**Kick-off: magnetic drive centrifugal pump for boats**

Boat builders need a small seawater pump to feed marine air conditioners. It sits low in a cramped locker, often runs day and night, and is sometimes under bilge water. We want a magnetic drive centrifugal pump, so that no rotating seal stands between seawater and motor. We plan 20,000 a year.

**Performance, at 115 V and 60 Hz**
- At least 25 L/min at open flow and 5 m of head at shut-off. Lower output at 50 Hz is accepted.
- At most 3 A running.

**Supply and heat**
- 115 V within 10%, 50 or 60 Hz, switched by an outside relay behind a 5 A breaker.
- Continuous duty with water and surrounding air both up to 45 C, in air or submerged (IP68).
- A jammed impeller must not burn the motor out.

**Interfaces**
- Inlet 3/4-14 NPT female, horizontal. Outlet 1/2-14 NPT male, pointing up.
- Screwed to a flat floor, below the waterline and always flooded.
- 1.8 m of supply cord with an open end.

**Limits**
- 205 mm long, 165 mm wide and 145 mm high, without the free cord. At most 3.2 kg.
- Wet parts hold 1.7 bar.
- Fitters will lean on the outlet: allow 150 N downward.
- The cord takes a pull of 140 N.
- Any metal that carries the water is earthed, with at most 0.1 ohm to the cord's earth core. Insulation stands 1,250 V for a minute.

**Service**
The owner must reach the impeller with a screwdriver, leaving motor and base where they are.

**Making it**
We are a plastics moulder and small-motor maker. Wiring is soldered by hand, so every joint must be open to the bench and testable before it is closed in.

## Design

**What the water asks of the impeller**

A two-pole motor on 60 Hz turns at about 3,200 rpm under load. An impeller of 30 mm radius then has a tip speed of 10 m/s, and u²/2g gives 5.1 m before the vanes add anything. I estimate 5.8 m at shut-off.

Open flow is the motor's heaviest load, so a throat in the chamber wall limits it. After draft it is about 7.7 mm across. At 25 L/min the water passes it at 8.9 m/s, which takes 4.1 m of the head. A full 15 mm opening would let the flow and the current run up.

**Carrying torque through a wall**

I estimate 37 W at the shaft, or 0.11 N m at 3,200 rpm. Two magnet layouts can carry it: flat discs face to face, or one ring inside another.

Discs need a flat wall. With a 27 mm radius, 1.5 mm thickness and 1.7 bar, a clamped plate sees 0.75 x 0.17 x 27²/1.5² = 41 MPa, more than polypropylene has. The discs also pull on the thrust bearing.

Rings need a cup. Its 1.5 mm side wall sees 0.17 x 17.5/1.5 = 2.0 MPa, and the rings' pull balances round the axis. The cup wins.

Both rings are ferrite with six poles. The driving ring has a 39.5 mm bore and the driven one is 31 mm across. The 4.25 mm between them holds a plastic jacket, 0.7 mm of water, the wall, and at least 0.6 mm of air. I estimate slip at 0.33 N m warm, three times the running torque.

**A bearing that lives in seawater**

The impeller turns on a fixed alumina spindle, so the cup's socket and the cover can hold both ends. A graphite bushing runs on it with 0.07 mm of play, lubricated by the water. Alumina washers take thrust at both ends, with 0.5 mm of end float. Bushing and driven magnet are moulded into a PP-GF30 impeller. Its jacket covers the ferrite except at three small holes left by the mould's pins, and ferrite does not rust.

**A motor that starts itself**

A capacitor motor is more efficient, but its capacitor would have to survive the motor's heat in a sealed block. A shaded-pole motor needs only one coil and two copper rings.

The coil is wound on a separate bobbin, and a straight yoke through it is then pressed into the open side of the stator. This suits a plain bobbin winder. The rotor is 42 mm across in a 42.7 mm bore, with 21 skewed bars.

The supply at 50 Hz and 10% overvoltage sets the length of the iron. A 38 mm stack would saturate there, and the protector might open with water above about 35 C. Flux grows with voltage, so the stack needs 38 x 126.5/115 = 41.8 mm. It is 42 mm long, round a 37 mm rotor core.

Run-up is the tight spot. Near 1,400 rpm I estimate a torque dip to 0.045 N m, a tenth less than a 38 mm stack would leave. The pump there asks 0.11 x (1,400/3,200)² = 0.02 N m.

**Losing 53 W inside a sealed block**

I estimate 90 W in, so 90 - 37 = 53 W is lost as heat. The motor must work submerged, so it is cast in alumina-filled epoxy. In still air the block has about 0.04 m² of skin. At 10 W/m²K, 53 W would raise it by more than 130 K. A fan cannot run under water.

The pump therefore cools its own motor. A 5 mm phosphor bronze tube leaves the chamber's rim, lies along three sides of the stator and returns to the outlet behind the throat, where pressure is lower. Heat-conducting adhesive fills the wedges beside it. I estimate that the tube carries about 42 W. O-rings under M10 x 1 glands seal its ends.

**Keeping water out and resin off the rotor**

The rotor runs on two 608 ball bearings in aluminium end frames. Flange sealant and an O-ring on the front frame's nose close this room before the epoxy is poured.

A PBT-GF30 bracket is screwed to the motor, then cast in behind an anchor rib. Four M5 screws run through cover and housing into its inserts. Two M4 screws hold the housing alone, so the cover can come off for the impeller while the housing stays.

At 1.7 bar the cover is pushed off with 0.17 x π x 34.55² = 640 N, or 160 N per screw. Its rim will bow between screws, so its O-ring is squeezed radially, by 18%. The ring between housing and bracket is a face seal, squeezed 24% as the parts meet.

**Wiring before the pour**

Four solder turrets on the bobbin join cord, 160 C fuse, 130 C protector and coil in series. All joints are open at the bench. Separate earth screws in the stator serve the cord and the cooling tube. A crimped ferrule behind the grommet takes the cord's pull: 140 N on its 39 mm² shoulder presses the epoxy with 3.6 MPa.

**Processes for 20,000 a year**

- Plastic parts are injection moulded, with draft and cored bosses. Unscrewing cores form the inlet and gland threads.
- Stator, yoke and rotor core are stamped from 0.5 mm electrical steel. The cage is cast through the rotor core.
- End frames and magnet carrier are die cast in A380, with stock where bearing and magnet seats are machined.
- Magnets, spindle and washers are fired and ground. Shaft and bushing are turned, and the cooling tube is bent.
- Bearings, seals, screws, inserts, cut-outs, turrets and cord are bought.

**Order of assembly**

1. Press the turrets in, wind the coil, tape on the cut-outs and solder their leads. Fit the copper rings to the stator, then press the yoke in.
2. Shrink the rotor onto its shaft, fit the bearings and close the frames.
3. Fit the tube's earth bond, the tube and the bracket. Leak-test the rotor room.
4. Connect the cord, test the circuit and cast the epoxy.
5. Fit carrier and drive magnet, then housing, glands, impeller and cover.
6. Screw on the base and test for leaks, flow, current and insulation.

**Check against the brief**

- **Flow and head:** to be tested. The estimates are about 30 L/min and 5.8 m. The hot motor has 0.108 N m at 3,000 rpm, where the pump asks 0.11 x (3,000/3,200)² = 0.097 N m. Even at that speed I estimate 28 L/min and 5.1 m.
- **Current:** to be tested. The rating is 2.35 A against 3 A. The starting current must not trip the 5 A breaker.
- **Heat at 60 Hz:** to be tested. I estimate the stator at 45 + 40 = 85 C and the coil at 45 + 45 = 90 C, beside cord cores good for 105 C.
- **Heat at 50 Hz:** to be tested. At 126.5 V the 42 mm stack is no more saturated than a 38 mm one at 115 V, which would have its coil's hottest place at an estimated 110 C. With a tenth more loss for the added iron and wire, I expect 45 + 1.1 x (110 - 45) = 117 C, below the protector's 130 C. The protector must stay closed in a run at 50 Hz and 126.5 V in 45 C water. A heat run must also measure the cord's cores: above 105 C, they need hotter-rated leads to the turrets.
- **Low voltage:** to be tested. At 10% under, 0.9² x 0.045 = 0.036 N m is left in the dip, 1.7 times the pump's load, so the start must be tested at that voltage. At rest, 0.9² x 0.018 = 0.015 N m must beat the friction, still to be measured.
- **Jammed impeller:** to be tested. The motor's estimated peak of 0.13 N m cannot drag the coupling round from rest, so it stalls and the protector must open.
- **1.7 bar and IP68:** to be tested, IP68 at a depth and time the buyer must name.
- **Size:** met, at 187.5 x 147 x 128 mm over grommet, base and outlet, within 205 x 165 x 145 mm.
- **Mass:** to be weighed with all 1.8 m of cord. The estimate is about 2.9 kg against 3.2 kg.
- **Interfaces:** met, with both NPT threads, the upright outlet, a flat base with four screw holes and 1.8 m of cord.
- **150 N on the outlet:** to be tested. It acts 68 mm ahead of the front feet, and the feet are 40 mm apart, so the rear pair is pulled with 255 N. The outlet is off centre, so one rear screw takes 255 x 48.5/71 = 174 N. The stress in the base's 2.5 mm deck must be worked out before release.
- **Cord pull, earth and insulation:** to be tested. The tube's earth crosses the stator's sheets; above 0.1 ohm, a wire must join both earth screws.
- **Service:** met. With the inlet pipe off, four screws free the cover, and washer and impeller pull out.
- **Volume:** not yet shown. The processes suit 20,000 a year, but cycle times and the number of casting moulds must be worked out.

I accept three trade-offs. The pump must not run dry, because water lubricates its bushing. A failed motor is replaced whole, with its cord. The bronze tube puts copper in the water, which rules out reef tanks and liquids that attack copper.

design.py (build123d, millimetres) builds the pieces and their assembly, and ends with product, the parts list, where each made piece names the folder of its shop programs. Its other words: bodies: what moves as one, the first standing still; joins: how the copies of a body hold; joints: a tree, each at 0 in the pose drawn; after: joints that move first; flexible: thin and springy; couples: gears, screws, belts and cables; cables: drawn only; order: each copy with the way it comes from, and how far; show: about six seconds of the product at work; stands: false if it is held, hung or bolted down; mounted: what a wall, door or bench holds; along: threaded on before the wire is fixed; tube: a soft hose that may be pinched shut; in_place: wound, tied or threaded where it sits; yearly: how many are made in a year; spec: the ratings, loads, sizes and flows of such a product; harnesses: wires and cables with their ends, holds and runs, cut to length. Part 1 of 2:

FILE: design.py
from functools import cache
from itertools import accumulate
from math import asin, degrees, radians, tan

from build123d import *


# Pieces on the pump's axis have Z toward the inlet and Y up. A station (_AT) counts along Z from the epoxy's front face.
AXIS_H = 62
WALL, DRAFT, CAST_DRAFT, CORE_DRAFT = 3, 0.6, 1.5, 3
PLAY = 0.1
STANDING, HANGING = (Align.CENTER, Align.CENTER, Align.MIN), (Align.CENTER, Align.CENTER, Align.MAX)

# Encapsulation
BLOCK_L, BLOCK_LEFT, BLOCK_CORNER, BLOCK_SOLE, BLOCK_DRAFT, BLOCK_EDGE = 79, 68, 12, 41.5, 0.95, 1.2
BLOCK_R = 43  # the far side is round about the axis
COLLAR_R, COLLAR_H = 41.7, 2.5
FLUTE_R, FLUTE_DEPTH = 16, 1
CORD_BOSS_D, CORD_BOSS_H = 22, 10  # gives the cord's cores room to turn clear of the stack
FOOT_D, FEET = 13, [(x, y) for x in (-48, 23) for y in (9, 49)]  # near the pedestal's corners, in the product's axes

# Bracket
BRACKET_L, BARREL_R, MOUTH_R = 47, 35.3, 36.8
FLANGE_R, FLANGE_T, FLANGE_CONE = 39.5, 3, 2
TAB_W, TAB_TOP = 11, 48.5
BOLT_R, BOSS_D, BOSS_L, BOSS_NECK = 42, 11, 14, 5
FLOOR_AT = -7.5
ANCHOR_AT, ANCHOR_T, ANCHOR_H = -4.2, 2.4, 2  # a rib round the stub, which the epoxy shrinks onto
INDEX_W, INDEX_H, INDEX_L = 3.4, 2.3, 2.5  # a rib in a notch of the spigot lets the housing seat one way only
KEEPER_ANGLES = (-35, 35)  # two screws keep the housing on while the cover is off

# Housing and cover
HOUSING_L, BODY_R, EAR_D, BOLT_HOLE = 24, 36.8, 12, 5.5
COVER_AT = BRACKET_L + HOUSING_L
SPIGOT_R, SPIGOT_L, SPIGOT_T, LEAD_IN = 32.5, 5, 2.2, 0.5
SEAL_CORD, SEAL_R, SEAL_W = 2.5, 35.6, 1.9  # face seal on the bracket: O-ring 65 x 2.5, squeezed 24%
# The cover's O-ring, of the same size, is squeezed 18% radially, so it stays tight when the rim bows between its screws.
SEAT_R, SEAT_W, SEAT_MOUTH_R, SEAT_LEAD, PILOT_L = 34.55, 3, 35.1, 1.5, 1.5
PRY_X, PRY_DEPTH = 2.4, 1.2  # slots for a screwdriver under two opposite ears
CHAMBER_R = SPIGOT_R + PLAY
CUP_R, CUP_WALL, CUP_DEPTH, CUP_FLOOR, BACK_PAD = 17.5, 1.5, 26, 2, 1
SOCKET_R, SOCKET_DEPTH, SOCKET_GRIP = 5.5, 7.5, 0.08
NPT_PITCH, NPT_TAPER = 1.814, 1 / 16  # ASME B1.20.1
OUTLET_D, OUTLET_TIP_D, OUTLET_THREAD = 21.34, 20.72, 20  # 1/2-14 NPT male
OUTLET_X, OUTLET_TOP, OUTLET_BORE, OUTLET_CHAMFER, PORT_Z = -25.5, 66, 15, 1.5, 12
THROAT_D, THROAT_X = 8, -27.5
TAP_Y, TAP_END, TAP_W, TAP_BACK, TAP_BORE, TAP_EDGE = 28, -58, 14.5, 0.5, 6, 1.5
TAPS = [(TAP_Y, OUTLET_X), (-TAP_Y, -8)]  # height and inner end
PLUG_D, PLUG_RECESS = 7, 4
PLUG_L, TAP_POCKET, TAP_POCKET_W, TAP_POCKET_LS = 4, 7, 10.5, (9.5, 24)
GLAND_D, GLAND_T = 15, 3
GLAND_AF, GLAND_THREAD, GLAND_L, GLAND_NOSE, ENTRY = 13, 10, 4, 1, 1  # M10 x 1; a cone leads tube, ring or spindle in
TUBE_RING, TUBE_SEAL_D, TUBE_SEAL_W = (4.8, 1.5), 7.5, 2  # O-ring 4.8 x 1.5, squeezed 17%
COVER_R, COVER_T, DISH_R, EAR_BLEND = 39, 4, 29, 3
INLET_D, INLET_MOUTH_D, INLET_THREAD = 26.67, 26.57, 17  # 3/4-14 NPT female
INLET_R, INLET_TOP = 16.8, 18
RIBS, RIB_T, RIB_R = 8, 2.8, 32.5
EYE_R, SPIDER_ARMS, SPIDER_T, SPIDER_R, SPIDER_LAND = 12.3, 3, 2.5, 5.5, 2.5
OUTLET_NPT = [  # one thread: its first three turns, at their mean diameter on the taper, and the rest
    {"male": True, "d": d, "pitch": NPT_PITCH, "taper": NPT_TAPER, "from": [OUTLET_X, OUTLET_TOP - start, PORT_Z], "to": [OUTLET_X, OUTLET_TOP - end, PORT_Z]}
    for d, start, end in ((round(OUTLET_TIP_D + 1.5 * NPT_PITCH * NPT_TAPER, 2), 0, 3 * NPT_PITCH), (OUTLET_D, 3 * NPT_PITCH, OUTLET_THREAD))]
INLET_NPT = {"male": False, "d": INLET_D, "pitch": NPT_PITCH, "taper": NPT_TAPER, "d_from": INLET_MOUTH_D,
             "from": [0, 0, INLET_TOP], "to": [0, 0, INLET_TOP - INLET_THREAD]}

# Impeller and its bearing
IMPELLER_AT, IMPELLER_R, DISC_T, HUB_R, HUB_H = 52, 30, 2.5, 7.5, 8  # 10 m/s at 3,200 rpm: 5.8 m of head
VANES, VANE_T, VANE_TOP = 6, 2, 13
VANE_ARC = [(14, 0), (21, 24), (28.7, 46)]  # radius and angle, swept back from clockwise running
STEM_L, JACKET_T, RECESS_R = 25, 1, 6.8  # the jacket shuts the magnet in; the rear washer lies in the recess
BUSH_D, BUSH_BORE, BUSH_PROUD, BUSH_CHAMFER = 10, 6, 0.5, 0.6
GROOVE_D, GROOVE_W, GROOVES = 8.8, 1.5, (6, 18)  # the impeller's stem keys into the bushing
SPINDLE_D, SPINDLE_L, SPINDLE_FLAT = 5.93, 60, 0.5  # the journal is round; a flat at each end keys washer and socket
THRUST_D, THRUST_T, END_FLOAT = 12, 2, 0.5

# Coupling: two ferrite rings of six poles each, slipping at 0.36 N m cold and 0.33 warm
DRIVEN_D, DRIVEN_BORE, DRIVEN_L, DIMPLES, DIMPLE_D, DIMPLE_H = 31, 16, 29, 3, 3, 1
DRIVE_D, DRIVE_BORE, DRIVE_L, DRIVE_AT = 54, 39.5, 22, 23
CARRIER_R, CARRIER_HUB_R, CARRIER_HUB_L, CARRIER_FLOOR_R, CARRIER_LEDGE = 29.3, 6.2, 9.5, 10, 1.5
SPANNER_HOLE, SPANNER_PITCH = 4, 28  # a pin spanner holds the rotor while its nut is turned
BUSH_L = STEM_L + HUB_H + 2 * BUSH_PROUD
REAR_THRUST_AT = IMPELLER_AT - STEM_L - BUSH_PROUD - THRUST_T
FRONT_THRUST_AT = IMPELLER_AT + HUB_H + BUSH_PROUD + END_FLOAT
SPINDLE_AT = REAR_THRUST_AT - SOCKET_DEPTH
SPINDLE_FLATS = [(0, SOCKET_DEPTH + THRUST_T + PLAY), (FRONT_THRUST_AT - END_FLOAT - SPINDLE_AT, SPINDLE_L)]

# Two-pole shaded-pole motor: 0.018 N m at rest, 0.045 in the dip at 1,400 rpm (twice the load there), 0.108 at 3,000 rpm when hot
STACK_AT, STACK_L, STACK_H, POLE_W, POLE_CHAMFER, POLE_CORNER, STATOR_BORE = -41, 42, 69, 48, 14, 10, 42.7  # long enough for 126.5 V at 50 Hz
STACK_SCATTER = 0.5  # one sheet more or less
BRIDGE, NOTCH_R = 1, 20  # the bridges between the poles saturate, so the flux crosses the rotor
GAP_STEP, GAP_STEP_ARC = 1.8, (-60, -15)  # a wider gap under each leading tip carries the run-up past half speed
YOKE_X, YOKE_W, WINDOW_H = -44, 21, 32  # the yoke is wide enough for 50 Hz
DOVETAIL_NECK, DOVETAIL_W, DOVETAIL_H, YOKE_GRIP = 7, 10, 5, 0.04
SHADE_R, SHADE_ANGLE, SHADE_SPAN, SHADE_W, SHADE_T = 24.6, 38, 10.2, 3.5, 2.5
BOBBIN_T, COIL_BUILD, COIL_CORNER, WRAP_T, CHEEK_H = 1.4, 7.3, 1, 0.3, 7.8
BOBBIN_L = WINDOW_H - 4 * PLAY
TURRET_X, TURRET_Y, TURRET_Z, TURRET_PITCH = -8, -19, -29.5, 8  # the first of four solder turrets under the bobbin's lower cheek
TURRET_BOSS_W, TURRET_BOSS_L, WIRE_SLOT = 4.5, 6, 1.8
COIL_L, EYE_W, EYE_L = BOBBIN_L - 2 * BOBBIN_T, YOKE_W + 2 * BOBBIN_T, STACK_L + STACK_SCATTER + 2 * BOBBIN_T
ROTOR_D, ROTOR_L, ROTOR_BORE, ROTOR_GRIP = 42, 37, 11.5, 0.025
BARS, SKEW = 21, 34  # an odd number, skewed two slots, starts alike in every position
BAR_TOP_R, BAR_H, BAR_HEAD, BAR_FOOT = 20.2, 9.5, 3.6, 1.5  # deep bars, sized for A380 at 23% IACS
END_RING_R, END_RING_W, END_RING_T, END_RING_DRAFT = 20.3, 12, 6.5, 10
FRAME_H, SKIRT_R, SKIRT_BORE_R, SKIRT_H, FRAME_T, NOSE_R, RELIEF_R = 15, 22.6, 20.5, 7.5, 2.5, 14, 8.5
REGISTER_D, REGISTER_L, SEAT_Z, STOCK = STATOR_BORE - 0.12, 1.5, 13, 0.5
TIE_R, POST_D, POST_WEB, REAR_POST_H, TIE_HOLE = 27, 9, 7, 10, 4.5
EARTH_SPOT, EARTH_HOLE, EARTH_THREAD = (-47.5, 28.5), 3.3, 10  # tapped in bare steel: at the rear for the cord's earth, in front for the tube's
TIE_ANGLES = (90, 270)
BEARING_BORE, BEARING_D, BEARING_W, INNER_RING_D, JOURNAL_GRIP = 8, 22, 7, 12.5, 0.006  # ball bearing 608
WAVE_D, WAVE_BORE, WAVE_H = 21.6, 17, 1.3
STUD_D, STUD_L, UNDERCUT_D, UNDERCUT_W = 6, 11, 4.6, 2  # M6
KEY_W, KEY_L, KEY_DEPTH, KEYWAY_DEPTH = 2, 6, 1.2, 1  # parallel key ISO 773
FRONT_FRAME_AT, REAR_FRAME_AT = STACK_AT + STACK_L / 2, STACK_AT - STACK_L / 2
CARRIER_AT, NOSE_SEAL_AT = FRONT_FRAME_AT + SEAT_Z, FRONT_FRAME_AT + SKIRT_H
CARRIER_L = DRIVE_AT + DRIVE_L - CARRIER_AT
SHAFT_AT = REAR_FRAME_AT - SEAT_Z + WAVE_H
SHOULDER_Z = CARRIER_AT - BEARING_W - SHAFT_AT
STUD_Z = CARRIER_AT + CARRIER_HUB_L - 0.5 - SHAFT_AT
KEY_Z = CARRIER_AT + CARRIER_HUB_L / 2 - 0.5 - SHAFT_AT

# Cooling tube: from the upper tap, along three sides of the stator, to the lower tap; it holds the stator 40 K and the coil 45 K over the water
TUBE_D, TUBE_X, TUBE_BEND, TUBE_KNEE_AT, TUBE_KINK, TUBE_DIVE_X = 5, -50, 10, 12, (-53, 3, 4.5), -59
TUBE_WALL, TUBE_END_AT, TUBE_DIVE_AT, TUBE_RETURN_AT = 0.6, 57, -14, -5
LOOP_GRIP, BEAD_W, BEAD_H = 0.04, 6, 2  # the loop springs onto the laminations, into a bead of heat-conducting adhesive
LOOP_OFFSET = TUBE_D / 2 - LOOP_GRIP
LOOP_X, LOOP_Y, LOOP_CHAMFER = POLE_W / 2 + LOOP_OFFSET, STACK_H / 2 + LOOP_OFFSET, POLE_CHAMFER + LOOP_OFFSET * (2 - 2 ** 0.5)
TUBE_CORNERS = [
    (TUBE_X, TAP_Y, TUBE_END_AT), (TUBE_X, TAP_Y, TUBE_KNEE_AT), TUBE_KINK, (TUBE_DIVE_X, -LOOP_Y, TUBE_DIVE_AT),
    (LOOP_X - LOOP_CHAMFER, -LOOP_Y, STACK_AT), (LOOP_X, LOOP_CHAMFER - LOOP_Y, STACK_AT),
    (LOOP_X, LOOP_Y - LOOP_CHAMFER, STACK_AT), (LOOP_X - LOOP_CHAMFER, LOOP_Y, STACK_AT),
    (YOKE_X, LOOP_Y, TUBE_RETURN_AT), (TUBE_X, -TAP_Y, TUBE_RETURN_AT), (TUBE_X, -TAP_Y, TUBE_END_AT),
]
GLAND_M10 = {"male": True, "d": GLAND_THREAD, "pitch": 1, "from": [0, 0, GLAND_L - 2 * PLAY], "to": [0, 0, 0]}
PORTS_M10 = [{**GLAND_M10, "male": False, "from": [TUBE_X, y, TAP_BACK], "to": [TUBE_X, y, TAP_BACK + GLAND_L]} for y, _ in TAPS]

# Base, in the product's axes
BASE_W, BASE_L, BASE_T, BASE_Y, BASE_LIP = 147, 101, 2.5, 7.5, 7.5
BASE_X = (BLOCK_R - BLOCK_LEFT) / 2
DECK_W, DECK_L, DECK_H, DECK_Y = 96, 58, 17.5, 28.5
GUSSET_L, GUSSET_Y = 23, 6
MOUNT_PITCH, MOUNT_HOLE = (127, 70), 5.5

# Bought parts
PAN_HEADS = {4: (8, 3.1), 5: (9.5, 3.7)}  # ISO 7045
COVER_SCREW, TIE_SCREW, SHORT_SCREW = (5, 35), (4, 65), (4, 8)
BOSS_INSERT, SHORT_INSERT = (5, 8), (4, 6)
WASHER_D, WASHER_BORE, WASHER_T, NUT_AF, NUT_H = 12, 6.4, 1.6, 10, 7  # M6
PROTECTOR, FUSE, CUTOUT_PITCH = (7, 16, 4.2), (8.3, 7.5, 3.4), 11
PROTECTOR_LEADS, FUSE_LEADS = 3.5, 5.2  # each has both leads at its lower end, so far apart
TURRET_D, TURRET_SHANK, TURRET_COLLAR, TURRET_GROOVE = 1.5, 4, (3, 0.4), 1.8  # two grooves, one for each wire
LUG_D, LUG_BORE, LUG_T, LUG_L, LUG_BARREL, LOCK_T = 8, 4.3, 0.8, 11, (5, 4, 4), 0.5  # M4 ring terminal and its serrated washer
CORD_D, CORD_X, CORD_Y, CORD_IN = 7.8, YOKE_X, -29, 14  # 18/3 SJOOW; the sheath is primed and cast in
CORD_PINCH, FERRULE_D, FERRULE_L, FERRULE_IN = 7.2, 10.5, 4, 7  # the grommet seals on it, and a crimped ferrule anchors it
GROMMET_D, GROMMET_L, GROMMET_IN = 12, 14, 4.5
TURRET_STEP = TURRET_COLLAR[1] + TURRET_GROOVE
COIL_BACK_AT = STACK_AT - EYE_L / 2 - COIL_BUILD - WRAP_T

# Wires
AMPS = 2.35
CORE_D, LEAD_D, TAIL_D = 2.4, 1.8, 1.1  # cord cores and tube bond, the cut-outs' leads, the winding's sleeved tails
LEAD_BEND, LEAD_PLAY = 2.8, 0.2  # a bend's centre line, in diameters; how far a wire dressed by hand strays
SOLDER_D, BARE_L, CROTCH_L = 3.9, 1, 3  # a wrapped joint, the bare wire behind it, and the length in which the cores part
TAPE_X = -18  # where the earth core is taped down
CORD_LAID, CORD_REST_Y = 150, 144  # only the first stretch of the 1.8 m cord is laid, down to the floor behind the pump


def lean(depth, angle=DRAFT):
    """How far a drafted wall leans over its depth."""
    return depth * tan(radians(angle))


def polar(radius, angle):
    return Vector(radius, 0).rotate(Axis.Z, angle)


def corners(sketch, *points):
    return [sketch.vertices().sort_by_distance((*point, 0))[0] for point in points]


def ring(outside, bore, length):
    with BuildPart() as part:
        with BuildSketch():
            Circle(outside / 2)
            Circle(bore / 2, mode=Mode.SUBTRACT)
        extrude(amount=length)
    return part.part


def core_pin(diameter, length):
    """A drafted round, widest at its foot."""
    with BuildPart() as part:
        Cone(diameter / 2, diameter / 2 - lean(length), length, align=STANDING)
    return part.part


def spindle_section(play=0):
    with BuildSketch() as section:
        Circle(SPINDLE_D / 2 + play)
        split(bisect_by=Plane.XZ.offset(SPINDLE_FLAT - SPINDLE_D / 2 - play))
    return section.sketch


def round_axis(radius, angles):
    return [Rot(Z=angle) * Pos(radius, 0) for angle in angles]


BOLTS, KEEPERS = round_axis(BOLT_R, range(0, 360, 90)), round_axis(BOLT_R, KEEPER_ANGLES)


def screw_boss(length):
    """A boss with the neck that ties it to the wall."""
    with BuildPart() as boss:
        with BuildSketch():
            Rectangle(BOLT_R - SEAL_R - LEAD_IN, BOSS_NECK, align=(Align.MAX, Align.CENTER))
        extrude(amount=length, taper=DRAFT)
        add(core_pin(BOSS_D, length))
    return boss.part


def make_cover():
    floor, seat, tip = WALL - SPIGOT_L, INLET_TOP - INLET_THREAD, -SPIGOT_L - PILOT_L
    hub, land_r = FRONT_THRUST_AT + THRUST_T - COVER_AT, (SPINDLE_D + PLAY) / 2
    with BuildPart() as cover:
        # ribs, sloping from the inlet down to the rim
        with BuildSketch(Plane.XY.offset(floor)):
            with PolarLocations((INLET_D / 2 + COVER_R) / 2, RIBS):
                Rectangle(COVER_R - INLET_R, RIB_T)
        extrude(amount=INLET_TOP - floor, taper=DRAFT)
        with BuildSketch(Plane.XZ):
            Polygon((0, floor), (DISH_R, floor), (RIB_R, COVER_T), (INLET_R - 0.5, INLET_TOP - 0.5), (0, INLET_TOP), align=None)
        revolve(axis=Axis.Z, mode=Mode.INTERSECT)
        # dish with spigot and inlet
        with BuildSketch(Plane.XZ) as section:
            face = [(DISH_R, COVER_T), (DISH_R - lean(COVER_T - floor), floor), (INLET_R + lean(INLET_TOP - floor), floor), (INLET_R, INLET_TOP)]
            pilot = [(SPIGOT_R - PILOT_L - PLAY, -SPIGOT_L), (SPIGOT_R - PILOT_L, tip), (SPIGOT_R - LEAD_IN, tip), (SPIGOT_R - lean(SPIGOT_L), tip + LEAD_IN)]
            shoulder = [(SPIGOT_R, -SEAT_LEAD), (SEAT_R - PLAY, -SEAT_LEAD), (SEAT_R, 0)]  # pushes the O-ring past the seat's lead-in
            Polygon((EYE_R, -SPIGOT_L), *pilot, *shoulder, (SPIGOT_R - 1, COVER_T), *face,
                    (INLET_MOUTH_D / 2, INLET_TOP), ((INLET_MOUTH_D - NPT_TAPER * INLET_THREAD) / 2, seat), align=None)
            fillet(corners(section, *face), 1)
        revolve(axis=Axis.Z)
        # rim, blended into four ears
        with BuildSketch() as rim:
            Circle(COVER_R)
            with PolarLocations(BOLT_R, 4):
                Circle(BOSS_D / 2)
            fillet(rim.vertices().filter_by(lambda vertex: Vector(vertex).length < BOLT_R), EAR_BLEND)
            Circle(DISH_R + 1.5, mode=Mode.SUBTRACT)
        extrude(amount=COVER_T, taper=DRAFT)
        fillet(cover.faces().sort_by_distance((BOLT_R, 0, COVER_T))[0].outer_wire().edges(), 0.7)
        # spider for the spindle's front end, below the reach of a fitting
        with BuildSketch(Plane.XY.offset(-SPIGOT_L)):
            Circle(SPIDER_R)
            with PolarLocations(INLET_R / 2, SPIDER_ARMS, 90):
                Rectangle(INLET_R - WALL, SPIDER_T)
        extrude(amount=SPIGOT_L, taper=DRAFT)
        with BuildSketch(Plane.XY.offset(-SPIGOT_L)):
            Circle(SPIDER_R)
        extrude(amount=hub + SPIGOT_L)
        with BuildSketch(Plane.XZ):  # a short land between two cones finds the spindle and lets the cover tilt on it
            Polygon((0, hub), (land_r + ENTRY, hub), (land_r, hub + ENTRY), (land_r, hub + ENTRY + SPIDER_LAND), (land_r + LEAD_IN, 0), (0, 0), align=None)
        revolve(axis=Axis.Z, mode=Mode.SUBTRACT)
        with PolarLocations(BOLT_R, 4):
            add(core_pin(BOLT_HOLE, COVER_T), mode=Mode.SUBTRACT)
    return cover.part


def outlet_bore():
    with BuildPart() as bore:
        with BuildSketch(Plane.XZ.offset(-OUTLET_TOP)):
            with Locations((OUTLET_X, PORT_Z)):
                Circle(OUTLET_BORE / 2)
        extrude(amount=OUTLET_TOP, taper=DRAFT)
        Cylinder(CHAMBER_R + WALL, HOUSING_L, align=STANDING, mode=Mode.SUBTRACT)
        with Locations((THROAT_X, CHAMBER_R, PORT_Z)):  # the throat through the chamber's wall
            add(core_pin(THROAT_D, CHAMBER_R), rotation=(90, 0, 0))
    return bore.part


def tube_port():
    """The gland's thread, the O-ring's seat behind its lead-in, and the tube's way into the tap."""
    seat_r, bore_r, floor, end = TUBE_SEAL_D / 2, TUBE_D / 2 + 2 * PLAY, GLAND_L + GLAND_NOSE + TUBE_SEAL_W, PORT_Z - TAP_BACK
    with BuildPart() as port:
        with BuildSketch(Plane.XZ):
            Polygon((0, 0), (GLAND_THREAD / 2, 0), (GLAND_THREAD / 2, GLAND_L), (seat_r + LEAD_IN, GLAND_L), (seat_r, GLAND_L + GLAND_NOSE),
                    (seat_r, floor), (bore_r, floor), (bore_r - lean(end - floor), end), (0, end), align=None)
        revolve(axis=Axis.Z)
    return port.part


def tap_bores():
    """The upper tap opens into the outlet, the lower one into the chamber's rim."""
    with BuildPart() as bores:
        for y, end in TAPS:
            with BuildSketch(Plane.YZ.offset(TAP_END)):
                with Locations((y, PORT_Z)):
                    Circle(TAP_BORE / 2)
            extrude(amount=end - TAP_END, taper=DRAFT)
            add(Pos(TAP_END, y, PORT_Z) * Rot(Y=90) * core_pin(PLUG_D, PLUG_L))
    return bores.part


def tap_pockets():
    """The coring behind the taps."""
    with BuildPart() as pockets:
        with BuildSketch() as outline:
            for (y, _), length in zip(TAPS, TAP_POCKET_LS):
                with Locations((TUBE_X + GLAND_D / 2, y)):
                    Rectangle(length, TAP_POCKET_W, align=(Align.MIN, Align.CENTER))
            Circle(CHAMBER_R + WALL, mode=Mode.SUBTRACT)
            fillet(outline.vertices(), 1)
        extrude(amount=TAP_POCKET, taper=1)
    return pockets.part


def flange_notch():
    with BuildPart() as notch:
        with BuildSketch():
            with Locations((OUTLET_X, 0)):
                Rectangle(OUTLET_D / 2 + LEAD_IN, BOLT_R, align=Align.MIN)
            Circle(BODY_R + lean(HOUSING_L), mode=Mode.SUBTRACT)
        extrude(amount=WALL)
    return notch.part


def chamber():
    """The wet room: seal seat, impeller chamber and containment cup."""
    seat, ledge = REAR_THRUST_AT - BRACKET_L, HOUSING_L - SEAT_LEAD - SEAT_W
    with BuildPart() as room:
        with BuildSketch(Plane.XZ) as section:
            bends = [(CUP_R - lean(CUP_DEPTH + WALL), -CUP_DEPTH), (CUP_R, WALL), (CHAMBER_R - lean(HOUSING_L - WALL), WALL)]
            Polygon((0, seat), (SOCKET_R, seat), (SOCKET_R + LEAD_IN, -CUP_DEPTH), *bends, (CHAMBER_R, ledge),
                    (SEAT_R - lean(SEAT_W), ledge), (SEAT_R, ledge + SEAT_W), (SEAT_MOUTH_R, HOUSING_L), (0, HOUSING_L), align=None)
            fillet(corners(section, *bends), 1)
        revolve(axis=Axis.Z)
    return room.part


def make_housing():
    cup_r, cup_end, socket = CUP_R + CUP_WALL, -CUP_DEPTH - CUP_FLOOR, SPINDLE_AT - BRACKET_L
    with BuildPart() as housing:
        # cup, spigot, flange and body
        with BuildSketch(Plane.XZ) as section:
            bends = [(SOCKET_R, cup_end), (cup_r - lean(-cup_end), cup_end), (cup_r, -BACK_PAD)]
            Polygon((0, socket - CUP_FLOOR), (SOCKET_R - lean(SOCKET_DEPTH), socket - CUP_FLOOR), *bends,
                    (SPIGOT_R - SPIGOT_T, -BACK_PAD), (SPIGOT_R - SPIGOT_T + lean(SPIGOT_L), -SPIGOT_L), (SPIGOT_R - LEAD_IN, -SPIGOT_L),
                    (SPIGOT_R - lean(SPIGOT_L), LEAD_IN - SPIGOT_L), (SPIGOT_R, 0), (FLANGE_R - lean(WALL), 0), (FLANGE_R, WALL),
                    (BODY_R + lean(HOUSING_L), WALL), (BODY_R, HOUSING_L), (0, HOUSING_L), align=None)
            fillet(corners(section, *bends), 1.5)
        revolve(axis=Axis.Z)
        add(flange_notch(), mode=Mode.SUBTRACT)  # lets the mould reach behind the outlet
        with BuildSketch(Plane.XY.offset(-SPIGOT_L)):  # index notch
            with Locations((SPIGOT_R, 0)):
                Rectangle(2 * WALL, INDEX_W)
        extrude(amount=INDEX_L + LEAD_IN, taper=DRAFT, mode=Mode.SUBTRACT)
        # coolant taps
        for y, end in TAPS:
            with BuildSketch(Plane.YZ.offset(TAP_END)):
                with BuildLine():
                    back = TAP_W / 2 - lean(PORT_Z)
                    side = Polyline((y - TAP_W / 2, PORT_Z), (y - back, TAP_BACK), (y + back, TAP_BACK), (y + TAP_W / 2, PORT_Z))
                    ThreePointArc(side @ 1, (y, PORT_Z + TAP_W / 2), side @ 0)
                make_face()
            extrude(amount=end - TAP_END)
        fillet(housing.edges().group_by(Axis.X)[0], TAP_EDGE)
        # outlet: the thread's crests taper until they reach the pipe's diameter
        cone_l = (OUTLET_D - OUTLET_TIP_D) / NPT_TAPER
        with Locations(Pos(OUTLET_X, OUTLET_TOP - cone_l, PORT_Z) * Rot(X=-90)):
            Cylinder(OUTLET_D / 2, OUTLET_TOP - cone_l, align=HANGING)
            Cone(OUTLET_D / 2, OUTLET_TIP_D / 2, cone_l, align=STANDING)
        chamfer(housing.edges().sort_by(Axis.Y)[-1], OUTLET_CHAMFER)
        # screw bosses on their ears
        with BuildSketch(Plane.XY.offset(WALL)):
            with Locations(*BOLTS, *KEEPERS):
                Circle(EAR_D / 2)
            with Locations(*KEEPERS):
                Circle(TIE_HOLE / 2, mode=Mode.SUBTRACT)
        extrude(amount=-WALL)
        with Locations((0, 0, WALL)), Locations(*BOLTS):
            add(screw_boss(HOUSING_L - WALL))
        with BuildSketch():
            with PolarLocations(BOLT_R, 4):
                Circle(BOLT_HOLE / 2)
        extrude(amount=HOUSING_L, taper=-DRAFT, mode=Mode.SUBTRACT)
        with Locations(*[(PRY_X, y, HOUSING_L) for y in (BOLT_R, -BOLT_R)]):
            Box(BOSS_D / 2, BOSS_D - 1, PRY_DEPTH, align=(Align.MIN, Align.CENTER, Align.MAX), mode=Mode.SUBTRACT)
        # passages, the spindle's socket, and the ports of the cooling tube
        add([chamber(), outlet_bore(), tap_bores(), tap_pockets()], mode=Mode.SUBTRACT)
        extrude(Pos(Z=socket) * spindle_section(-SOCKET_GRIP / 2), amount=SOCKET_DEPTH, mode=Mode.SUBTRACT)
        add([Pos(TUBE_X, y, TAP_BACK) * tube_port() for y, _ in TAPS], mode=Mode.SUBTRACT)
    return housing.part


def make_tap_plug():
    with BuildPart() as plug:
        add(core_pin(PLUG_D, PLUG_L))
        chamfer(plug.edges().sort_by(Axis.Z)[-1], LEAD_IN / 2)
        add(core_pin(PLUG_RECESS, PLUG_L / 2), mode=Mode.SUBTRACT)
    return plug.part


def make_gland():
    bore_r, nose_r, shoulder, tip = TUBE_D / 2 + 1.5 * PLAY, (TUBE_SEAL_D - PLAY) / 2, GLAND_L - 2 * PLAY, GLAND_L + GLAND_NOSE
    with BuildPart() as gland:
        with BuildSketch(Plane.XZ) as section:
            rim = (GLAND_D / 2, -GLAND_T)
            Polygon((bore_r + ENTRY, -GLAND_T), rim, (GLAND_D / 2, 0), (GLAND_THREAD / 2, 0), (GLAND_THREAD / 2, shoulder), (nose_r, shoulder),
                    (nose_r, tip), (bore_r, tip), (bore_r + lean(tip + ENTRY), -ENTRY), align=None)
            fillet(corners(section, rim), 1)
        revolve(axis=Axis.Z)
        Box(GLAND_AF, 2 * GLAND_D, 2 * GLAND_D, mode=Mode.INTERSECT)  # spanner flats
    return gland.part


def dimples(foot):
    """Blunt cones round the driven magnet's end face, rising from foot below it."""
    with BuildPart() as cones:
        with Locations((0, 0, -foot)), PolarLocations((DRIVEN_D + DRIVEN_BORE) / 4, DIMPLES, 90):
            Cone(DIMPLE_D / 2 + lean(foot, 15), DIMPLE_D / 2 - lean(DIMPLE_H, 15), foot + DIMPLE_H, align=STANDING)
    return cones.part


def make_driven_magnet():
    """The front dimples key it to the impeller; the rear ones centre it on the mould's pins."""
    with BuildPart() as magnet:
        add(Pos(Z=-DRIVEN_L) * ring(DRIVEN_D, DRIVEN_BORE, DRIVEN_L))
        add([place * dimples(0) for place in (Pos(Z=-DRIVEN_L), Rot(Y=180))], mode=Mode.SUBTRACT)
    return magnet.part


def impeller_inserts():
    return [make_driven_magnet(), Pos(Z=-STEM_L - BUSH_PROUD) * make_bushing()]


def make_impeller():
    end, jacket_r = -DRIVEN_L - JACKET_T, DRIVEN_D / 2 + JACKET_T
    with BuildPart() as impeller:
        with BuildSketch(Plane.XZ):
            Polygon((GROOVE_D / 2, -STEM_L), (RECESS_R, -STEM_L), (RECESS_R + PLAY, end), (jacket_r, end), (jacket_r + lean(-end), 0),
                    (IMPELLER_R, 0), (IMPELLER_R, DISC_T), (HUB_R, DISC_T), (HUB_R - lean(HUB_H), HUB_H), (GROOVE_D / 2, HUB_H), align=None)
        revolve(axis=Axis.Z)
        add(impeller_inserts(), mode=Mode.SUBTRACT)
        add(Pos(Z=-DRIVEN_L) * dimples(JACKET_T), mode=Mode.SUBTRACT)
        with BuildSketch(Plane.XY.offset(DISC_T)):
            with BuildLine(mode=Mode.PRIVATE):
                camber = ThreePointArc(*[polar(*point) for point in VANE_ARC])
            with PolarLocations(0, VANES):
                SlotArc(camber, VANE_T)
        extrude(amount=VANE_TOP - DISC_T, taper=DRAFT)
    return impeller.part


def make_bushing():
    with BuildPart() as bushing:
        add(ring(BUSH_D, BUSH_BORE, BUSH_L))
        chamfer(bushing.edges().filter_by(GeomType.CIRCLE).group_by(SortBy.RADIUS)[0], BUSH_CHAMFER)
        with Locations(*[(0, 0, z) for z in GROOVES]):
            add(ring(BUSH_D, GROOVE_D, GROOVE_W), mode=Mode.SUBTRACT)
    return bushing.part


def make_spindle():
    with BuildPart() as spindle:
        Cylinder(SPINDLE_D / 2, SPINDLE_L, align=STANDING)
        chamfer(spindle.edges().filter_by(GeomType.CIRCLE), ENTRY)
        for start, end in SPINDLE_FLATS:
            with Locations((0, SPINDLE_D / 2, start)):
                Box(SPINDLE_D, 2 * SPINDLE_FLAT, end - start, align=STANDING, mode=Mode.SUBTRACT)
    return spindle.part


def make_thrust_washer():
    with BuildPart() as washer:
        with BuildSketch():
            Circle(THRUST_D / 2)
            add(spindle_section(PLAY), mode=Mode.SUBTRACT)
        extrude(amount=THRUST_T)
    return washer.part


def magnet_room():
    """The dry room inside the bracket, with the seal seat at its mouth."""
    floor = FLOOR_AT + WALL
    with BuildPart() as room:
        with BuildSketch(Plane.XZ) as section:
            corner = (CHAMBER_R - lean(BRACKET_L - floor), floor)
            Polygon((0, NOSE_SEAL_AT), (NOSE_R + PLAY, NOSE_SEAL_AT), (NOSE_R - PLAY, floor), corner, (CHAMBER_R, BRACKET_L - SEAL_W),
                    (SEAL_R - lean(SEAL_W), BRACKET_L - SEAL_W), (SEAL_R, BRACKET_L), (0, BRACKET_L), align=None)
            fillet(corners(section, corner), 0.8)
        revolve(axis=Axis.Z)
    return room.part


@cache
def bracket_body():
    boss_at, seal_at = BRACKET_L - BOSS_L, NOSE_SEAL_AT + SEAL_W
    with BuildPart() as body:
        with BuildSketch(Plane.XZ) as section:
            root = (BARREL_R, FLANGE_T + FLANGE_CONE)
            gland = [(0, seal_at), (NOSE_R + WALL, seal_at), (NOSE_R + WALL + LEAD_IN, FLOOR_AT)]  # presses the nose's O-ring onto the frame
            anchor = [(BARREL_R, ANCHOR_AT - ANCHOR_T / 2), (BARREL_R + ANCHOR_H, ANCHOR_AT - ANCHOR_T / 3),
                      (BARREL_R + ANCHOR_H, ANCHOR_AT + ANCHOR_T / 3), (BARREL_R, ANCHOR_AT + ANCHOR_T / 2)]
            Polygon(*gland, (BARREL_R, FLOOR_AT), *anchor, (BARREL_R, -LEAD_IN), (FLANGE_R, 0), (FLANGE_R, FLANGE_T), root,
                    (MOUTH_R + lean(BOSS_L), boss_at), (MOUTH_R, BRACKET_L), (0, BRACKET_L), align=None)
            fillet(corners(section, root), WALL)
        revolve(axis=Axis.Z)
        # tab on top of the flange
        with BuildSketch():
            with Locations((0, TAB_TOP - TAB_W)):
                SlotCenterToCenter(TAB_W, TAB_W, rotation=90)
        extrude(amount=FLANGE_T)
        with Locations((0, 0, boss_at)), Locations(*BOLTS, *KEEPERS):
            add(screw_boss(BOSS_L))
    return body.part


def make_bracket():
    with BuildPart() as bracket:
        add(bracket_body())
        add(magnet_room(), mode=Mode.SUBTRACT)
        with BuildSketch(Plane.XY.offset(FLOOR_AT + WALL)):  # index rib
            with Locations((CHAMBER_R, 0)):
                Rectangle(2 * INDEX_H, INDEX_W)
        extrude(amount=BRACKET_L - SPIGOT_L + INDEX_L - FLOOR_AT - WALL, taper=DRAFT)
        for places, (d, _) in ((BOLTS, BOSS_INSERT), (KEEPERS, SHORT_INSERT)):
            with Locations((0, 0, BRACKET_L)), Locations(*places):
                add(core_pin(d + 1, BOSS_L - WALL), rotation=(180, 0, 0), mode=Mode.SUBTRACT)
        with Locations(*[polar(TIE_R, angle) for angle in TIE_ANGLES]):
            Hole(TIE_HOLE / 2)
    return bracket.part


def make_drive_magnet():
    return ring(DRIVE_D, DRIVE_BORE, DRIVE_L)


def carrier_casting():
    top, ledge, seat_r = CARRIER_L + STOCK, CARRIER_L - DRIVE_L + STOCK, DRIVE_D / 2 - STOCK / 2
    knee, web, inner_r = ledge - 2 * WALL, CARRIER_HUB_L - WALL, DRIVE_D / 2 - CARRIER_LEDGE
    with BuildPart() as casting:
        with BuildSketch(Plane.XZ) as section:
            outside = [(CARRIER_HUB_R + lean(web, CAST_DRAFT), web), (CARRIER_FLOOR_R + 1, web), (CARRIER_R - lean(top - knee, 1), knee)]
            inside = [(inner_r - lean(ledge - knee, CORE_DRAFT), knee), (CARRIER_FLOOR_R, CARRIER_HUB_L)]
            core_r = BEARING_BORE / 2 - STOCK
            Polygon((core_r - lean(CARRIER_HUB_L, CORE_DRAFT), -STOCK), (CARRIER_HUB_R, -STOCK), *outside, (CARRIER_R, top), (seat_r, top),
                    (seat_r - lean(DRIVE_L, CAST_DRAFT), ledge), (inner_r, ledge), *inside, (core_r, CARRIER_HUB_L), align=None)
            fillet(corners(section, *outside, *inside), 1.5)
        revolve(axis=Axis.Z)
    return casting.part


def spanner_holes():
    with BuildPart() as holes:
        with BuildSketch(Plane.XY.offset(CARRIER_HUB_L - WALL)):
            with GridLocations(0, SPANNER_PITCH, 1, 2):
                Circle(SPANNER_HOLE / 2)
        extrude(amount=CARRIER_HUB_L, taper=-CORE_DRAFT)
    return holes.part


def make_carrier():
    with BuildPart() as carrier:
        add(carrier_casting())
        add(spanner_holes(), mode=Mode.SUBTRACT)
        split(bisect_by=Plane.XY)
        split(bisect_by=Plane.XY.offset(CARRIER_L), keep=Keep.BOTTOM)
        with Locations((0, 0, CARRIER_L)):
            CounterBoreHole(BEARING_BORE / 2, (DRIVE_D + PLAY) / 2, DRIVE_L)
        Box(BEARING_BORE / 2 + KEYWAY_DEPTH, KEY_W, CARRIER_HUB_L, align=(Align.MIN, Align.CENTER, Align.MIN), mode=Mode.SUBTRACT)
    return carrier.part


def yoke_section(grip=0):
    neck, wide, end = (DOVETAIL_NECK + grip) / 2, (DOVETAIL_W + grip) / 2, WINDOW_H / 2
    with BuildSketch() as section:
        Rectangle(YOKE_W, WINDOW_H)
        with PolarLocations(0, 2):
            Polygon((-neck, end), (neck, end), (wide, end + DOVETAIL_H), (-wide, end + DOVETAIL_H), align=None)
    return section.sketch


def bridge_notch():
    with BuildSketch() as notch:
        with Locations((STATOR_BORE / 2 + BRIDGE + NOTCH_R, 0)):
            Circle(NOTCH_R)
        Rectangle(2 * POLE_W, WINDOW_H, mode=Mode.INTERSECT)
    return notch.sketch


def stator_outline():
    with BuildSketch() as outline:
        with Locations((POLE_W / 2, 0)):
            Rectangle(POLE_W / 2 - YOKE_X + YOKE_W / 2, STACK_H, align=(Align.MAX, Align.CENTER))
        chamfer(outline.vertices().group_by(Axis.X)[-1], POLE_CHAMFER)
        fillet(outline.vertices().filter_by_position(Axis.X, 0, POLE_W), POLE_CORNER)
        fillet(outline.vertices().group_by(Axis.X)[0], WALL)
        add(bridge_notch(), mode=Mode.SUBTRACT)
    return outline.sketch


def stator_stack():
    with BuildPart() as stator:
        with BuildSketch():
            add(stator_outline())
            Circle(STATOR_BORE / 2, mode=Mode.SUBTRACT)
            add(bridge_notch(), rotation=180, mode=Mode.SUBTRACT)
            with Locations((-POLE_W / 2, 0)):
                Rectangle(POLE_W, WINDOW_H, align=(Align.MAX, Align.CENTER), mode=Mode.SUBTRACT)
            add(Pos(YOKE_X, 0) * yoke_section(), mode=Mode.SUBTRACT)
            # each shading ring has a closed slot and one that opens outward, so that no iron bypasses it
            for side, length in ((1, SHADE_W), (-1, SHADE_W + SHADE_T)):
                with PolarLocations(SHADE_R - SHADE_W / 2, 2, SHADE_ANGLE), Locations((0, side * (SHADE_SPAN - SHADE_T) / 2)):
                    Rectangle(length, SHADE_T, align=(Align.MIN, Align.CENTER), mode=Mode.SUBTRACT)
            with Locations(*[polar(TIE_R, angle) for angle in TIE_ANGLES]):
                Circle(TIE_HOLE / 2, mode=Mode.SUBTRACT)
            with Locations(EARTH_SPOT):
                Circle(EARTH_HOLE / 2, mode=Mode.SUBTRACT)
        extrude(amount=STACK_L / 2, both=True)
        # the gap steps end with the rotor: the end packets keep a round bore for the frames to seal in
        with BuildSketch():
            with PolarLocations(0, 2):
                Polygon((0, 0), *[polar(STATOR_BORE, angle) for angle in GAP_STEP_ARC], align=None)
            Circle(STATOR_BORE / 2 + GAP_STEP, mode=Mode.INTERSECT)
        extrude(amount=ROTOR_L / 2, both=True, mode=Mode.SUBTRACT)
    return stator.part


def make_stator():
    with BuildPart() as stator:
        add(stator_stack())
        with Locations((*EARTH_SPOT, -STACK_L / 2), (*EARTH_SPOT, STACK_L / 2 - EARTH_THREAD)):
            Cylinder(SHORT_SCREW[0] / 2, EARTH_THREAD, align=STANDING, mode=Mode.SUBTRACT)
    return stator.part


def make_yoke():
    with BuildPart() as yoke:
        extrude(yoke_section(YOKE_GRIP), amount=STACK_L / 2, both=True)
    return yoke.part


def winding(eye_w, eye_l, corner, build, length):
    with BuildPart() as turns:
        with BuildSketch(Plane.XZ):
            RectangleRounded(eye_w + 2 * build, eye_l + 2 * build, corner + build)
            RectangleRounded(eye_w, eye_l, corner, mode=Mode.SUBTRACT)
        extrude(amount=length / 2, both=True)
    return turns.part


def make_shading_coil():
    """One shorted turn of copper strip round the trailing tip of a pole."""
    return winding(SHADE_SPAN - 2 * SHADE_T, STACK_L + 2 * SHADE_T, SHADE_T, SHADE_T, SHADE_W)


def make_coil():
    return winding(EYE_W, EYE_L, COIL_CORNER, COIL_BUILD, COIL_L)


def make_coil_wrap():
    """Layers of polyester tape between the winding and the iron."""
    return winding(EYE_W + 2 * COIL_BUILD, EYE_L + 2 * COIL_BUILD, COIL_CORNER + COIL_BUILD, WRAP_T, COIL_L)


TURRET_SEATS = [Pos(TURRET_X + n * TURRET_PITCH, TURRET_Y, TURRET_Z) * Rot(Y=180) for n in range(4)]
FINISH_X, START_X = TURRET_X + 1.5 * TURRET_PITCH, TURRET_X + 2.5 * TURRET_PITCH


def bobbin_body():
    with BuildPart() as body:
        with BuildSketch():
            Rectangle(EYE_W, BOBBIN_L - BOBBIN_T)
        extrude(amount=EYE_L / 2, both=True, taper=DRAFT)
        fillet([edge for edge in body.edges().filter_by(Axis.Y) if abs(edge.center().Z) > 1], COIL_CORNER)
        with BuildSketch():
            with GridLocations(0, BOBBIN_L - BOBBIN_T, 1, 2):
                Rectangle(EYE_W + 2 * CHEEK_H, BOBBIN_T)
        extrude(amount=EYE_L / 2 + CHEEK_H, both=True, taper=DRAFT)
        # a boss for each turret hangs from the lower cheek
        with BuildSketch(Plane.XY.offset(TURRET_Z + TURRET_BOSS_L)):
            with Locations(*[(seat.position.X, TURRET_Y) for seat in TURRET_SEATS]):
                Circle(TURRET_BOSS_W / 2)
                Rectangle(TURRET_BOSS_W, -TURRET_Y - (BOBBIN_L - BOBBIN_T) / 2, align=(Align.CENTER, Align.MIN))
        extrude(amount=-TURRET_BOSS_L, taper=DRAFT)
    return body.part


def bobbin_eye():
    with BuildPart() as eye:
        with BuildSketch(Plane.XZ):
            Rectangle(YOKE_W + 2 * PLAY, STACK_L + STACK_SCATTER + 2 * PLAY)
        extrude(amount=BOBBIN_L / 2, both=True, taper=-DRAFT)
    return eye.part


def make_bobbin():
    with BuildPart() as bobbin:
        add(bobbin_body())
        add(bobbin_eye(), mode=Mode.SUBTRACT)
        with Locations(*TURRET_SEATS):
            Cylinder(TURRET_D / 2, TURRET_SHANK + LEAD_IN, align=HANGING, mode=Mode.SUBTRACT)
        # each end of the winding leaves by a slot of its own, so that the start crosses no layer
        with Locations(*[(x, -BOBBIN_L / 2, -EYE_L / 2) for x in (FINISH_X, START_X)]):
            Box(WIRE_SLOT, 2 * BOBBIN_T, CHEEK_H, align=HANGING, mode=Mode.SUBTRACT)
    return bobbin.part


@cache
def rotor_bars():
    """Pear-shaped bars between parallel teeth, twisted by the skew."""
    head, foot = Vector(BAR_TOP_R - BAR_HEAD / 2, 0), Vector(BAR_TOP_R - BAR_H + BAR_FOOT / 2, 0)
    flank = 90 + degrees(asin((BAR_HEAD - BAR_FOOT) / 2 / (head - foot).length))
    with BuildSketch(Plane.XY.offset(-ROTOR_L / 2)) as slot:
        with BuildLine():
            outer = CenterArc(head, BAR_HEAD / 2, -flank, 2 * flank)
            inner = CenterArc(foot, BAR_FOOT / 2, flank, 360 - 2 * flank)
            Line(outer @ 1, inner @ 0)
            Line(inner @ 1, outer @ 0)
        make_face()
    bar = Solid.extrude_linear_with_rotation(slot.sketch.face(), (0, 0, -ROTOR_L / 2), (0, 0, ROTOR_L), SKEW)
    return [Rot(Z=360 * n / BARS) * bar for n in range(BARS)]


def make_rotor_core():
    with BuildPart() as core:
        Cylinder(ROTOR_D / 2, ROTOR_L)
        Hole(ROTOR_BORE / 2)
        add(rotor_bars(), mode=Mode.SUBTRACT)
    return core.part


def make_rotor_cage():
    with BuildPart() as cage:
        with BuildSketch(Plane.XZ):
            with Locations((END_RING_R - END_RING_W / 2, (ROTOR_L + END_RING_T) / 2)):
                Trapezoid(END_RING_W, END_RING_T, 90 - END_RING_DRAFT)
        revolve(axis=Axis.Z)
        mirror(about=Plane.XY)
        add(rotor_bars())
    return cage.part


def make_shaft():
    journal = BEARING_BORE + JOURNAL_GRIP
    steps = [(journal, BEARING_W), (ROTOR_BORE + ROTOR_GRIP, SHOULDER_Z), (journal, SHOULDER_Z + BEARING_W),
             (BEARING_BORE - 2 * JOURNAL_GRIP, STUD_Z), (UNDERCUT_D, STUD_Z + UNDERCUT_W), (STUD_D, STUD_Z + STUD_L)]
    with BuildPart() as shaft:
        start = 0
        for diameter, end in steps:
            with BuildSketch(Plane.XY.offset(start)):
                Circle(diameter / 2)
            extrude(amount=end - start)
            start = end
        rims = shaft.edges().filter_by(GeomType.CIRCLE)
        step = rims.filter_by_position(Axis.Z, STUD_Z - PLAY, STUD_Z + PLAY).sort_by(SortBy.RADIUS)[-1]
        chamfer([rims.sort_by(Axis.Z)[0], rims.sort_by(Axis.Z)[-1], step, *rims.group_by(SortBy.RADIUS)[-1]], LEAD_IN)
        add(Pos(BEARING_BORE / 2 - KEY_DEPTH, 0, KEY_Z) * make_key(), mode=Mode.SUBTRACT)
    return shaft.part


def frame_casting(angles, post_h, core_d, closed):
    """An end frame as cast: a bell that keeps the epoxy from the rotor, with a cored post at each angle."""
    rim, roof, seat_r = -REGISTER_L - STOCK, SKIRT_H - FRAME_T, BEARING_D / 2 - 0.3
    with BuildPart() as casting:
        with BuildSketch(Plane.XZ) as section:
            outside = [(SKIRT_R - lean(SKIRT_H + STOCK, CAST_DRAFT), SKIRT_H), (NOSE_R, SKIRT_H)]
            corner = (SKIRT_BORE_R - lean(roof - rim, CORE_DRAFT), roof)
            Polygon((SKIRT_BORE_R, rim), (REGISTER_D / 2 + STOCK - PLAY, rim), (REGISTER_D / 2 + STOCK, -STOCK), (SKIRT_R, -STOCK), *outside,
                    (NOSE_R - lean(FRAME_H - SKIRT_H, CAST_DRAFT), FRAME_H), (0, FRAME_H), (0, SEAT_Z + STOCK), (RELIEF_R - PLAY, SEAT_Z + STOCK),
                    (RELIEF_R, SEAT_Z - STOCK), (seat_r - lean(SEAT_Z - roof, CORE_DRAFT), SEAT_Z - STOCK), (seat_r, roof), corner, align=None)
            fillet(corners(section, *outside, corner), 1)
        revolve(axis=Axis.Z)
        if not closed:
            Hole(RELIEF_R)
        posts = round_axis(TIE_R, angles)
        with BuildSketch(Plane.XY.offset(-STOCK)):
            with Locations(*posts):
                Rectangle(TIE_R - REGISTER_D / 2, POST_WEB, align=(Align.MAX, Align.CENTER))
        extrude(amount=SKIRT_H - 1, taper=CAST_DRAFT)
        with BuildSketch(Plane.XY.offset(-STOCK)):
            with Locations(*posts):
                Circle(POST_D / 2)
        extrude(amount=post_h + STOCK, taper=CAST_DRAFT)
        with BuildSketch(Plane.XY.offset(-STOCK)):
            with Locations(*posts):
                Circle(core_d / 2)
        extrude(amount=post_h + STOCK, taper=-CAST_DRAFT, mode=Mode.SUBTRACT)
    return casting.part


def front_casting():
    return frame_casting(TIE_ANGLES, FLOOR_AT - FRONT_FRAME_AT, TIE_HOLE, closed=False)


def rear_casting():
    return frame_casting(TIE_ANGLES, REAR_POST_H, 2.6, closed=True)

def turned_frame(casting):
    """The register that enters the stator's bore, the feet and the bearing seat."""
    with BuildPart() as frame:
        add(casting)
        split(bisect_by=Plane.XY.offset(-REGISTER_L))
        add(Pos(Z=-REGISTER_L) * ring(2 * (TIE_R + POST_D), REGISTER_D, REGISTER_L), mode=Mode.SUBTRACT)
        Cylinder(BEARING_D / 2, 2 * SEAT_Z, mode=Mode.SUBTRACT)
    return frame.part


@cache
def make_front_frame():
    return turned_frame(front_casting())


@cache
def make_rear_frame():
    with BuildPart() as frame:
        add(turned_frame(rear_casting()))
        with Locations(*[polar(TIE_R, angle) for angle in TIE_ANGLES]):
            Hole(TIE_SCREW[0] / 2)
    return frame.part


def tube_run(diameter):
    with BuildPart() as run:
        with BuildLine():
            FilletPolyline(*TUBE_CORNERS, radius=TUBE_BEND)
        with BuildSketch(Plane(TUBE_CORNERS[0])):
            Circle(diameter / 2)
        sweep()
    return run.part


def make_cooling_tube():
    with BuildPart() as tube:
        add(tube_run(TUBE_D))
        add(tube_run(TUBE_D - 2 * TUBE_WALL), mode=Mode.SUBTRACT)
    return tube.part


# Places of what is cast in, from the epoxy's front face
STACK, COIL = Pos(Z=STACK_AT), Pos(YOKE_X, 0, STACK_AT)
SHADES = [STACK * place * Rot(Z=90) for place in PolarLocations(SHADE_R, 2, SHADE_ANGLE)]
FRONT_FRAME, REAR_FRAME = Pos(Z=FRONT_FRAME_AT), Pos(Z=REAR_FRAME_AT) * Rot(Y=180)
EARTH, BOND = Pos(*EARTH_SPOT, REAR_FRAME_AT) * Rot(X=180), Pos(*EARTH_SPOT, FRONT_FRAME_AT)
TURRETS = [COIL * seat for seat in TURRET_SEATS]
PROTECTOR_X, FUSE_X = YOKE_X + CUTOUT_PITCH / 2, YOKE_X - CUTOUT_PITCH / 2
PROTECTOR_SEAT, FUSE_SEAT = [Pos(x, 0, COIL_BACK_AT) * Rot(Y=180) for x in (PROTECTOR_X, FUSE_X)]
CORD_EXIT = Pos(CORD_X, CORD_Y, GROMMET_IN - BLOCK_L - CORD_BOSS_H) * Rot(Y=180)
FERRULE = CORD_EXIT * Pos(Z=-FERRULE_IN)
SOLE = [Pos(x, DECK_H - AXIS_H, -y) * Rot(X=90) for x, y in FEET]


def groove(turret, level):
    """The middle of a turret's lower (0) or upper (1) groove."""
    return (TURRETS[turret - 1] * Pos(Z=(level + 1) * TURRET_STEP - TURRET_GROOVE / 2)).position


def lead(d, start, legs, goal, short=TURRET_D / 2):
    """Diameter, corners and path of a wire that is dressed along its legs and ends on the skin of its goal."""
    start, *bends = accumulate(legs, initial=start)
    return d, bends, FilletPolyline(start, *bends, goal + (bends[-1] - goal).normalized() * short, radius=LEAD_BEND * d).wire()


def outlets(seat, size, pitch):
    """Where the two leads leave a cut-out."""
    return [(seat * Pos(x, -size[1] / 2, size[2] / 2)).position for x in (pitch / 2, -pitch / 2)]


# The wires that are cast in
FUSE_IN, FUSE_OUT = outlets(FUSE_SEAT, FUSE, FUSE_LEADS)
PROTECTOR_IN, PROTECTOR_OUT = outlets(PROTECTOR_SEAT, PROTECTOR, PROTECTOR_LEADS)
COIL_START, COIL_FINISH = [(COIL * Pos(x, -COIL_L / 2, -EYE_L / 2 - share * COIL_BUILD)).position for x, share in ((START_X, 0.1), (FINISH_X, 0.95))]
GROMMET_GRIP, FERRULE_GRIP, SHEATH_END = [(CORD_EXIT * Pos(Z=z)).position for z in (GROMMET_L / 2, FERRULE_L / 2 - FERRULE_IN, GROMMET_IN - CORD_IN)]
EARTH_MOUTH, BOND_MOUTH = [(place * Pos(LUG_L, 0, LUG_BARREL[2] / 2)).position for place in (EARTH, BOND)]
EARTH_TAPE = Vector(TAPE_X, 0, REAR_FRAME_AT - SKIRT_H - CORE_D / 2)
TUBE_BOND = (3 * Vector(TUBE_CORNERS[8]) + TUBE_CORNERS[9]) / 4  # on the free upright leg, far from the adhesive
LEADS = {
    "fuse in": lead(LEAD_D, FUSE_IN, [(0, -10, 0)], groove(1, 0)),
    "fuse out": lead(LEAD_D, FUSE_OUT, [(0, -10, 0)], groove(2, 0)),
    "protector in": lead(LEAD_D, PROTECTOR_IN, [(0, -5, 0)], groove(2, 1)),
    "protector out": lead(LEAD_D, PROTECTOR_OUT, [(0, -5, 0)], groove(3, 1)),
    "finish": lead(TAIL_D, COIL_FINISH, [(0, -2.5, 0)], groove(3, 0)),
    "start": lead(TAIL_D, COIL_START, [(0, -4, 0), (-1, 0, -7.5)], groove(4, 0)),
    "live": lead(CORE_D, SHEATH_END, [(0, 0, 9), (-16, -2, 0), (-1, 12, -8)], groove(1, 1)),
    "neutral": lead(CORE_D, SHEATH_END, [(0, 0, 7), (13, -5, 0), (9.5, 7.5, -6)], groove(4, 1)),
    "lower earth": lead(CORE_D, SHEATH_END, [(0, 0, 9.5), (24, -7, 0), (2, 15, -5.2)], EARTH_TAPE, short=0),
    "upper earth": lead(CORE_D, EARTH_MOUTH, [(8.5, 0, 0), (10, -10, -6.7)], EARTH_TAPE, short=0),
    "bond": lead(CORE_D, BOND_MOUTH, [(7, 0, 0), (0, -7, 12.5)], TUBE_BOND, short=TUBE_D / 2),
}
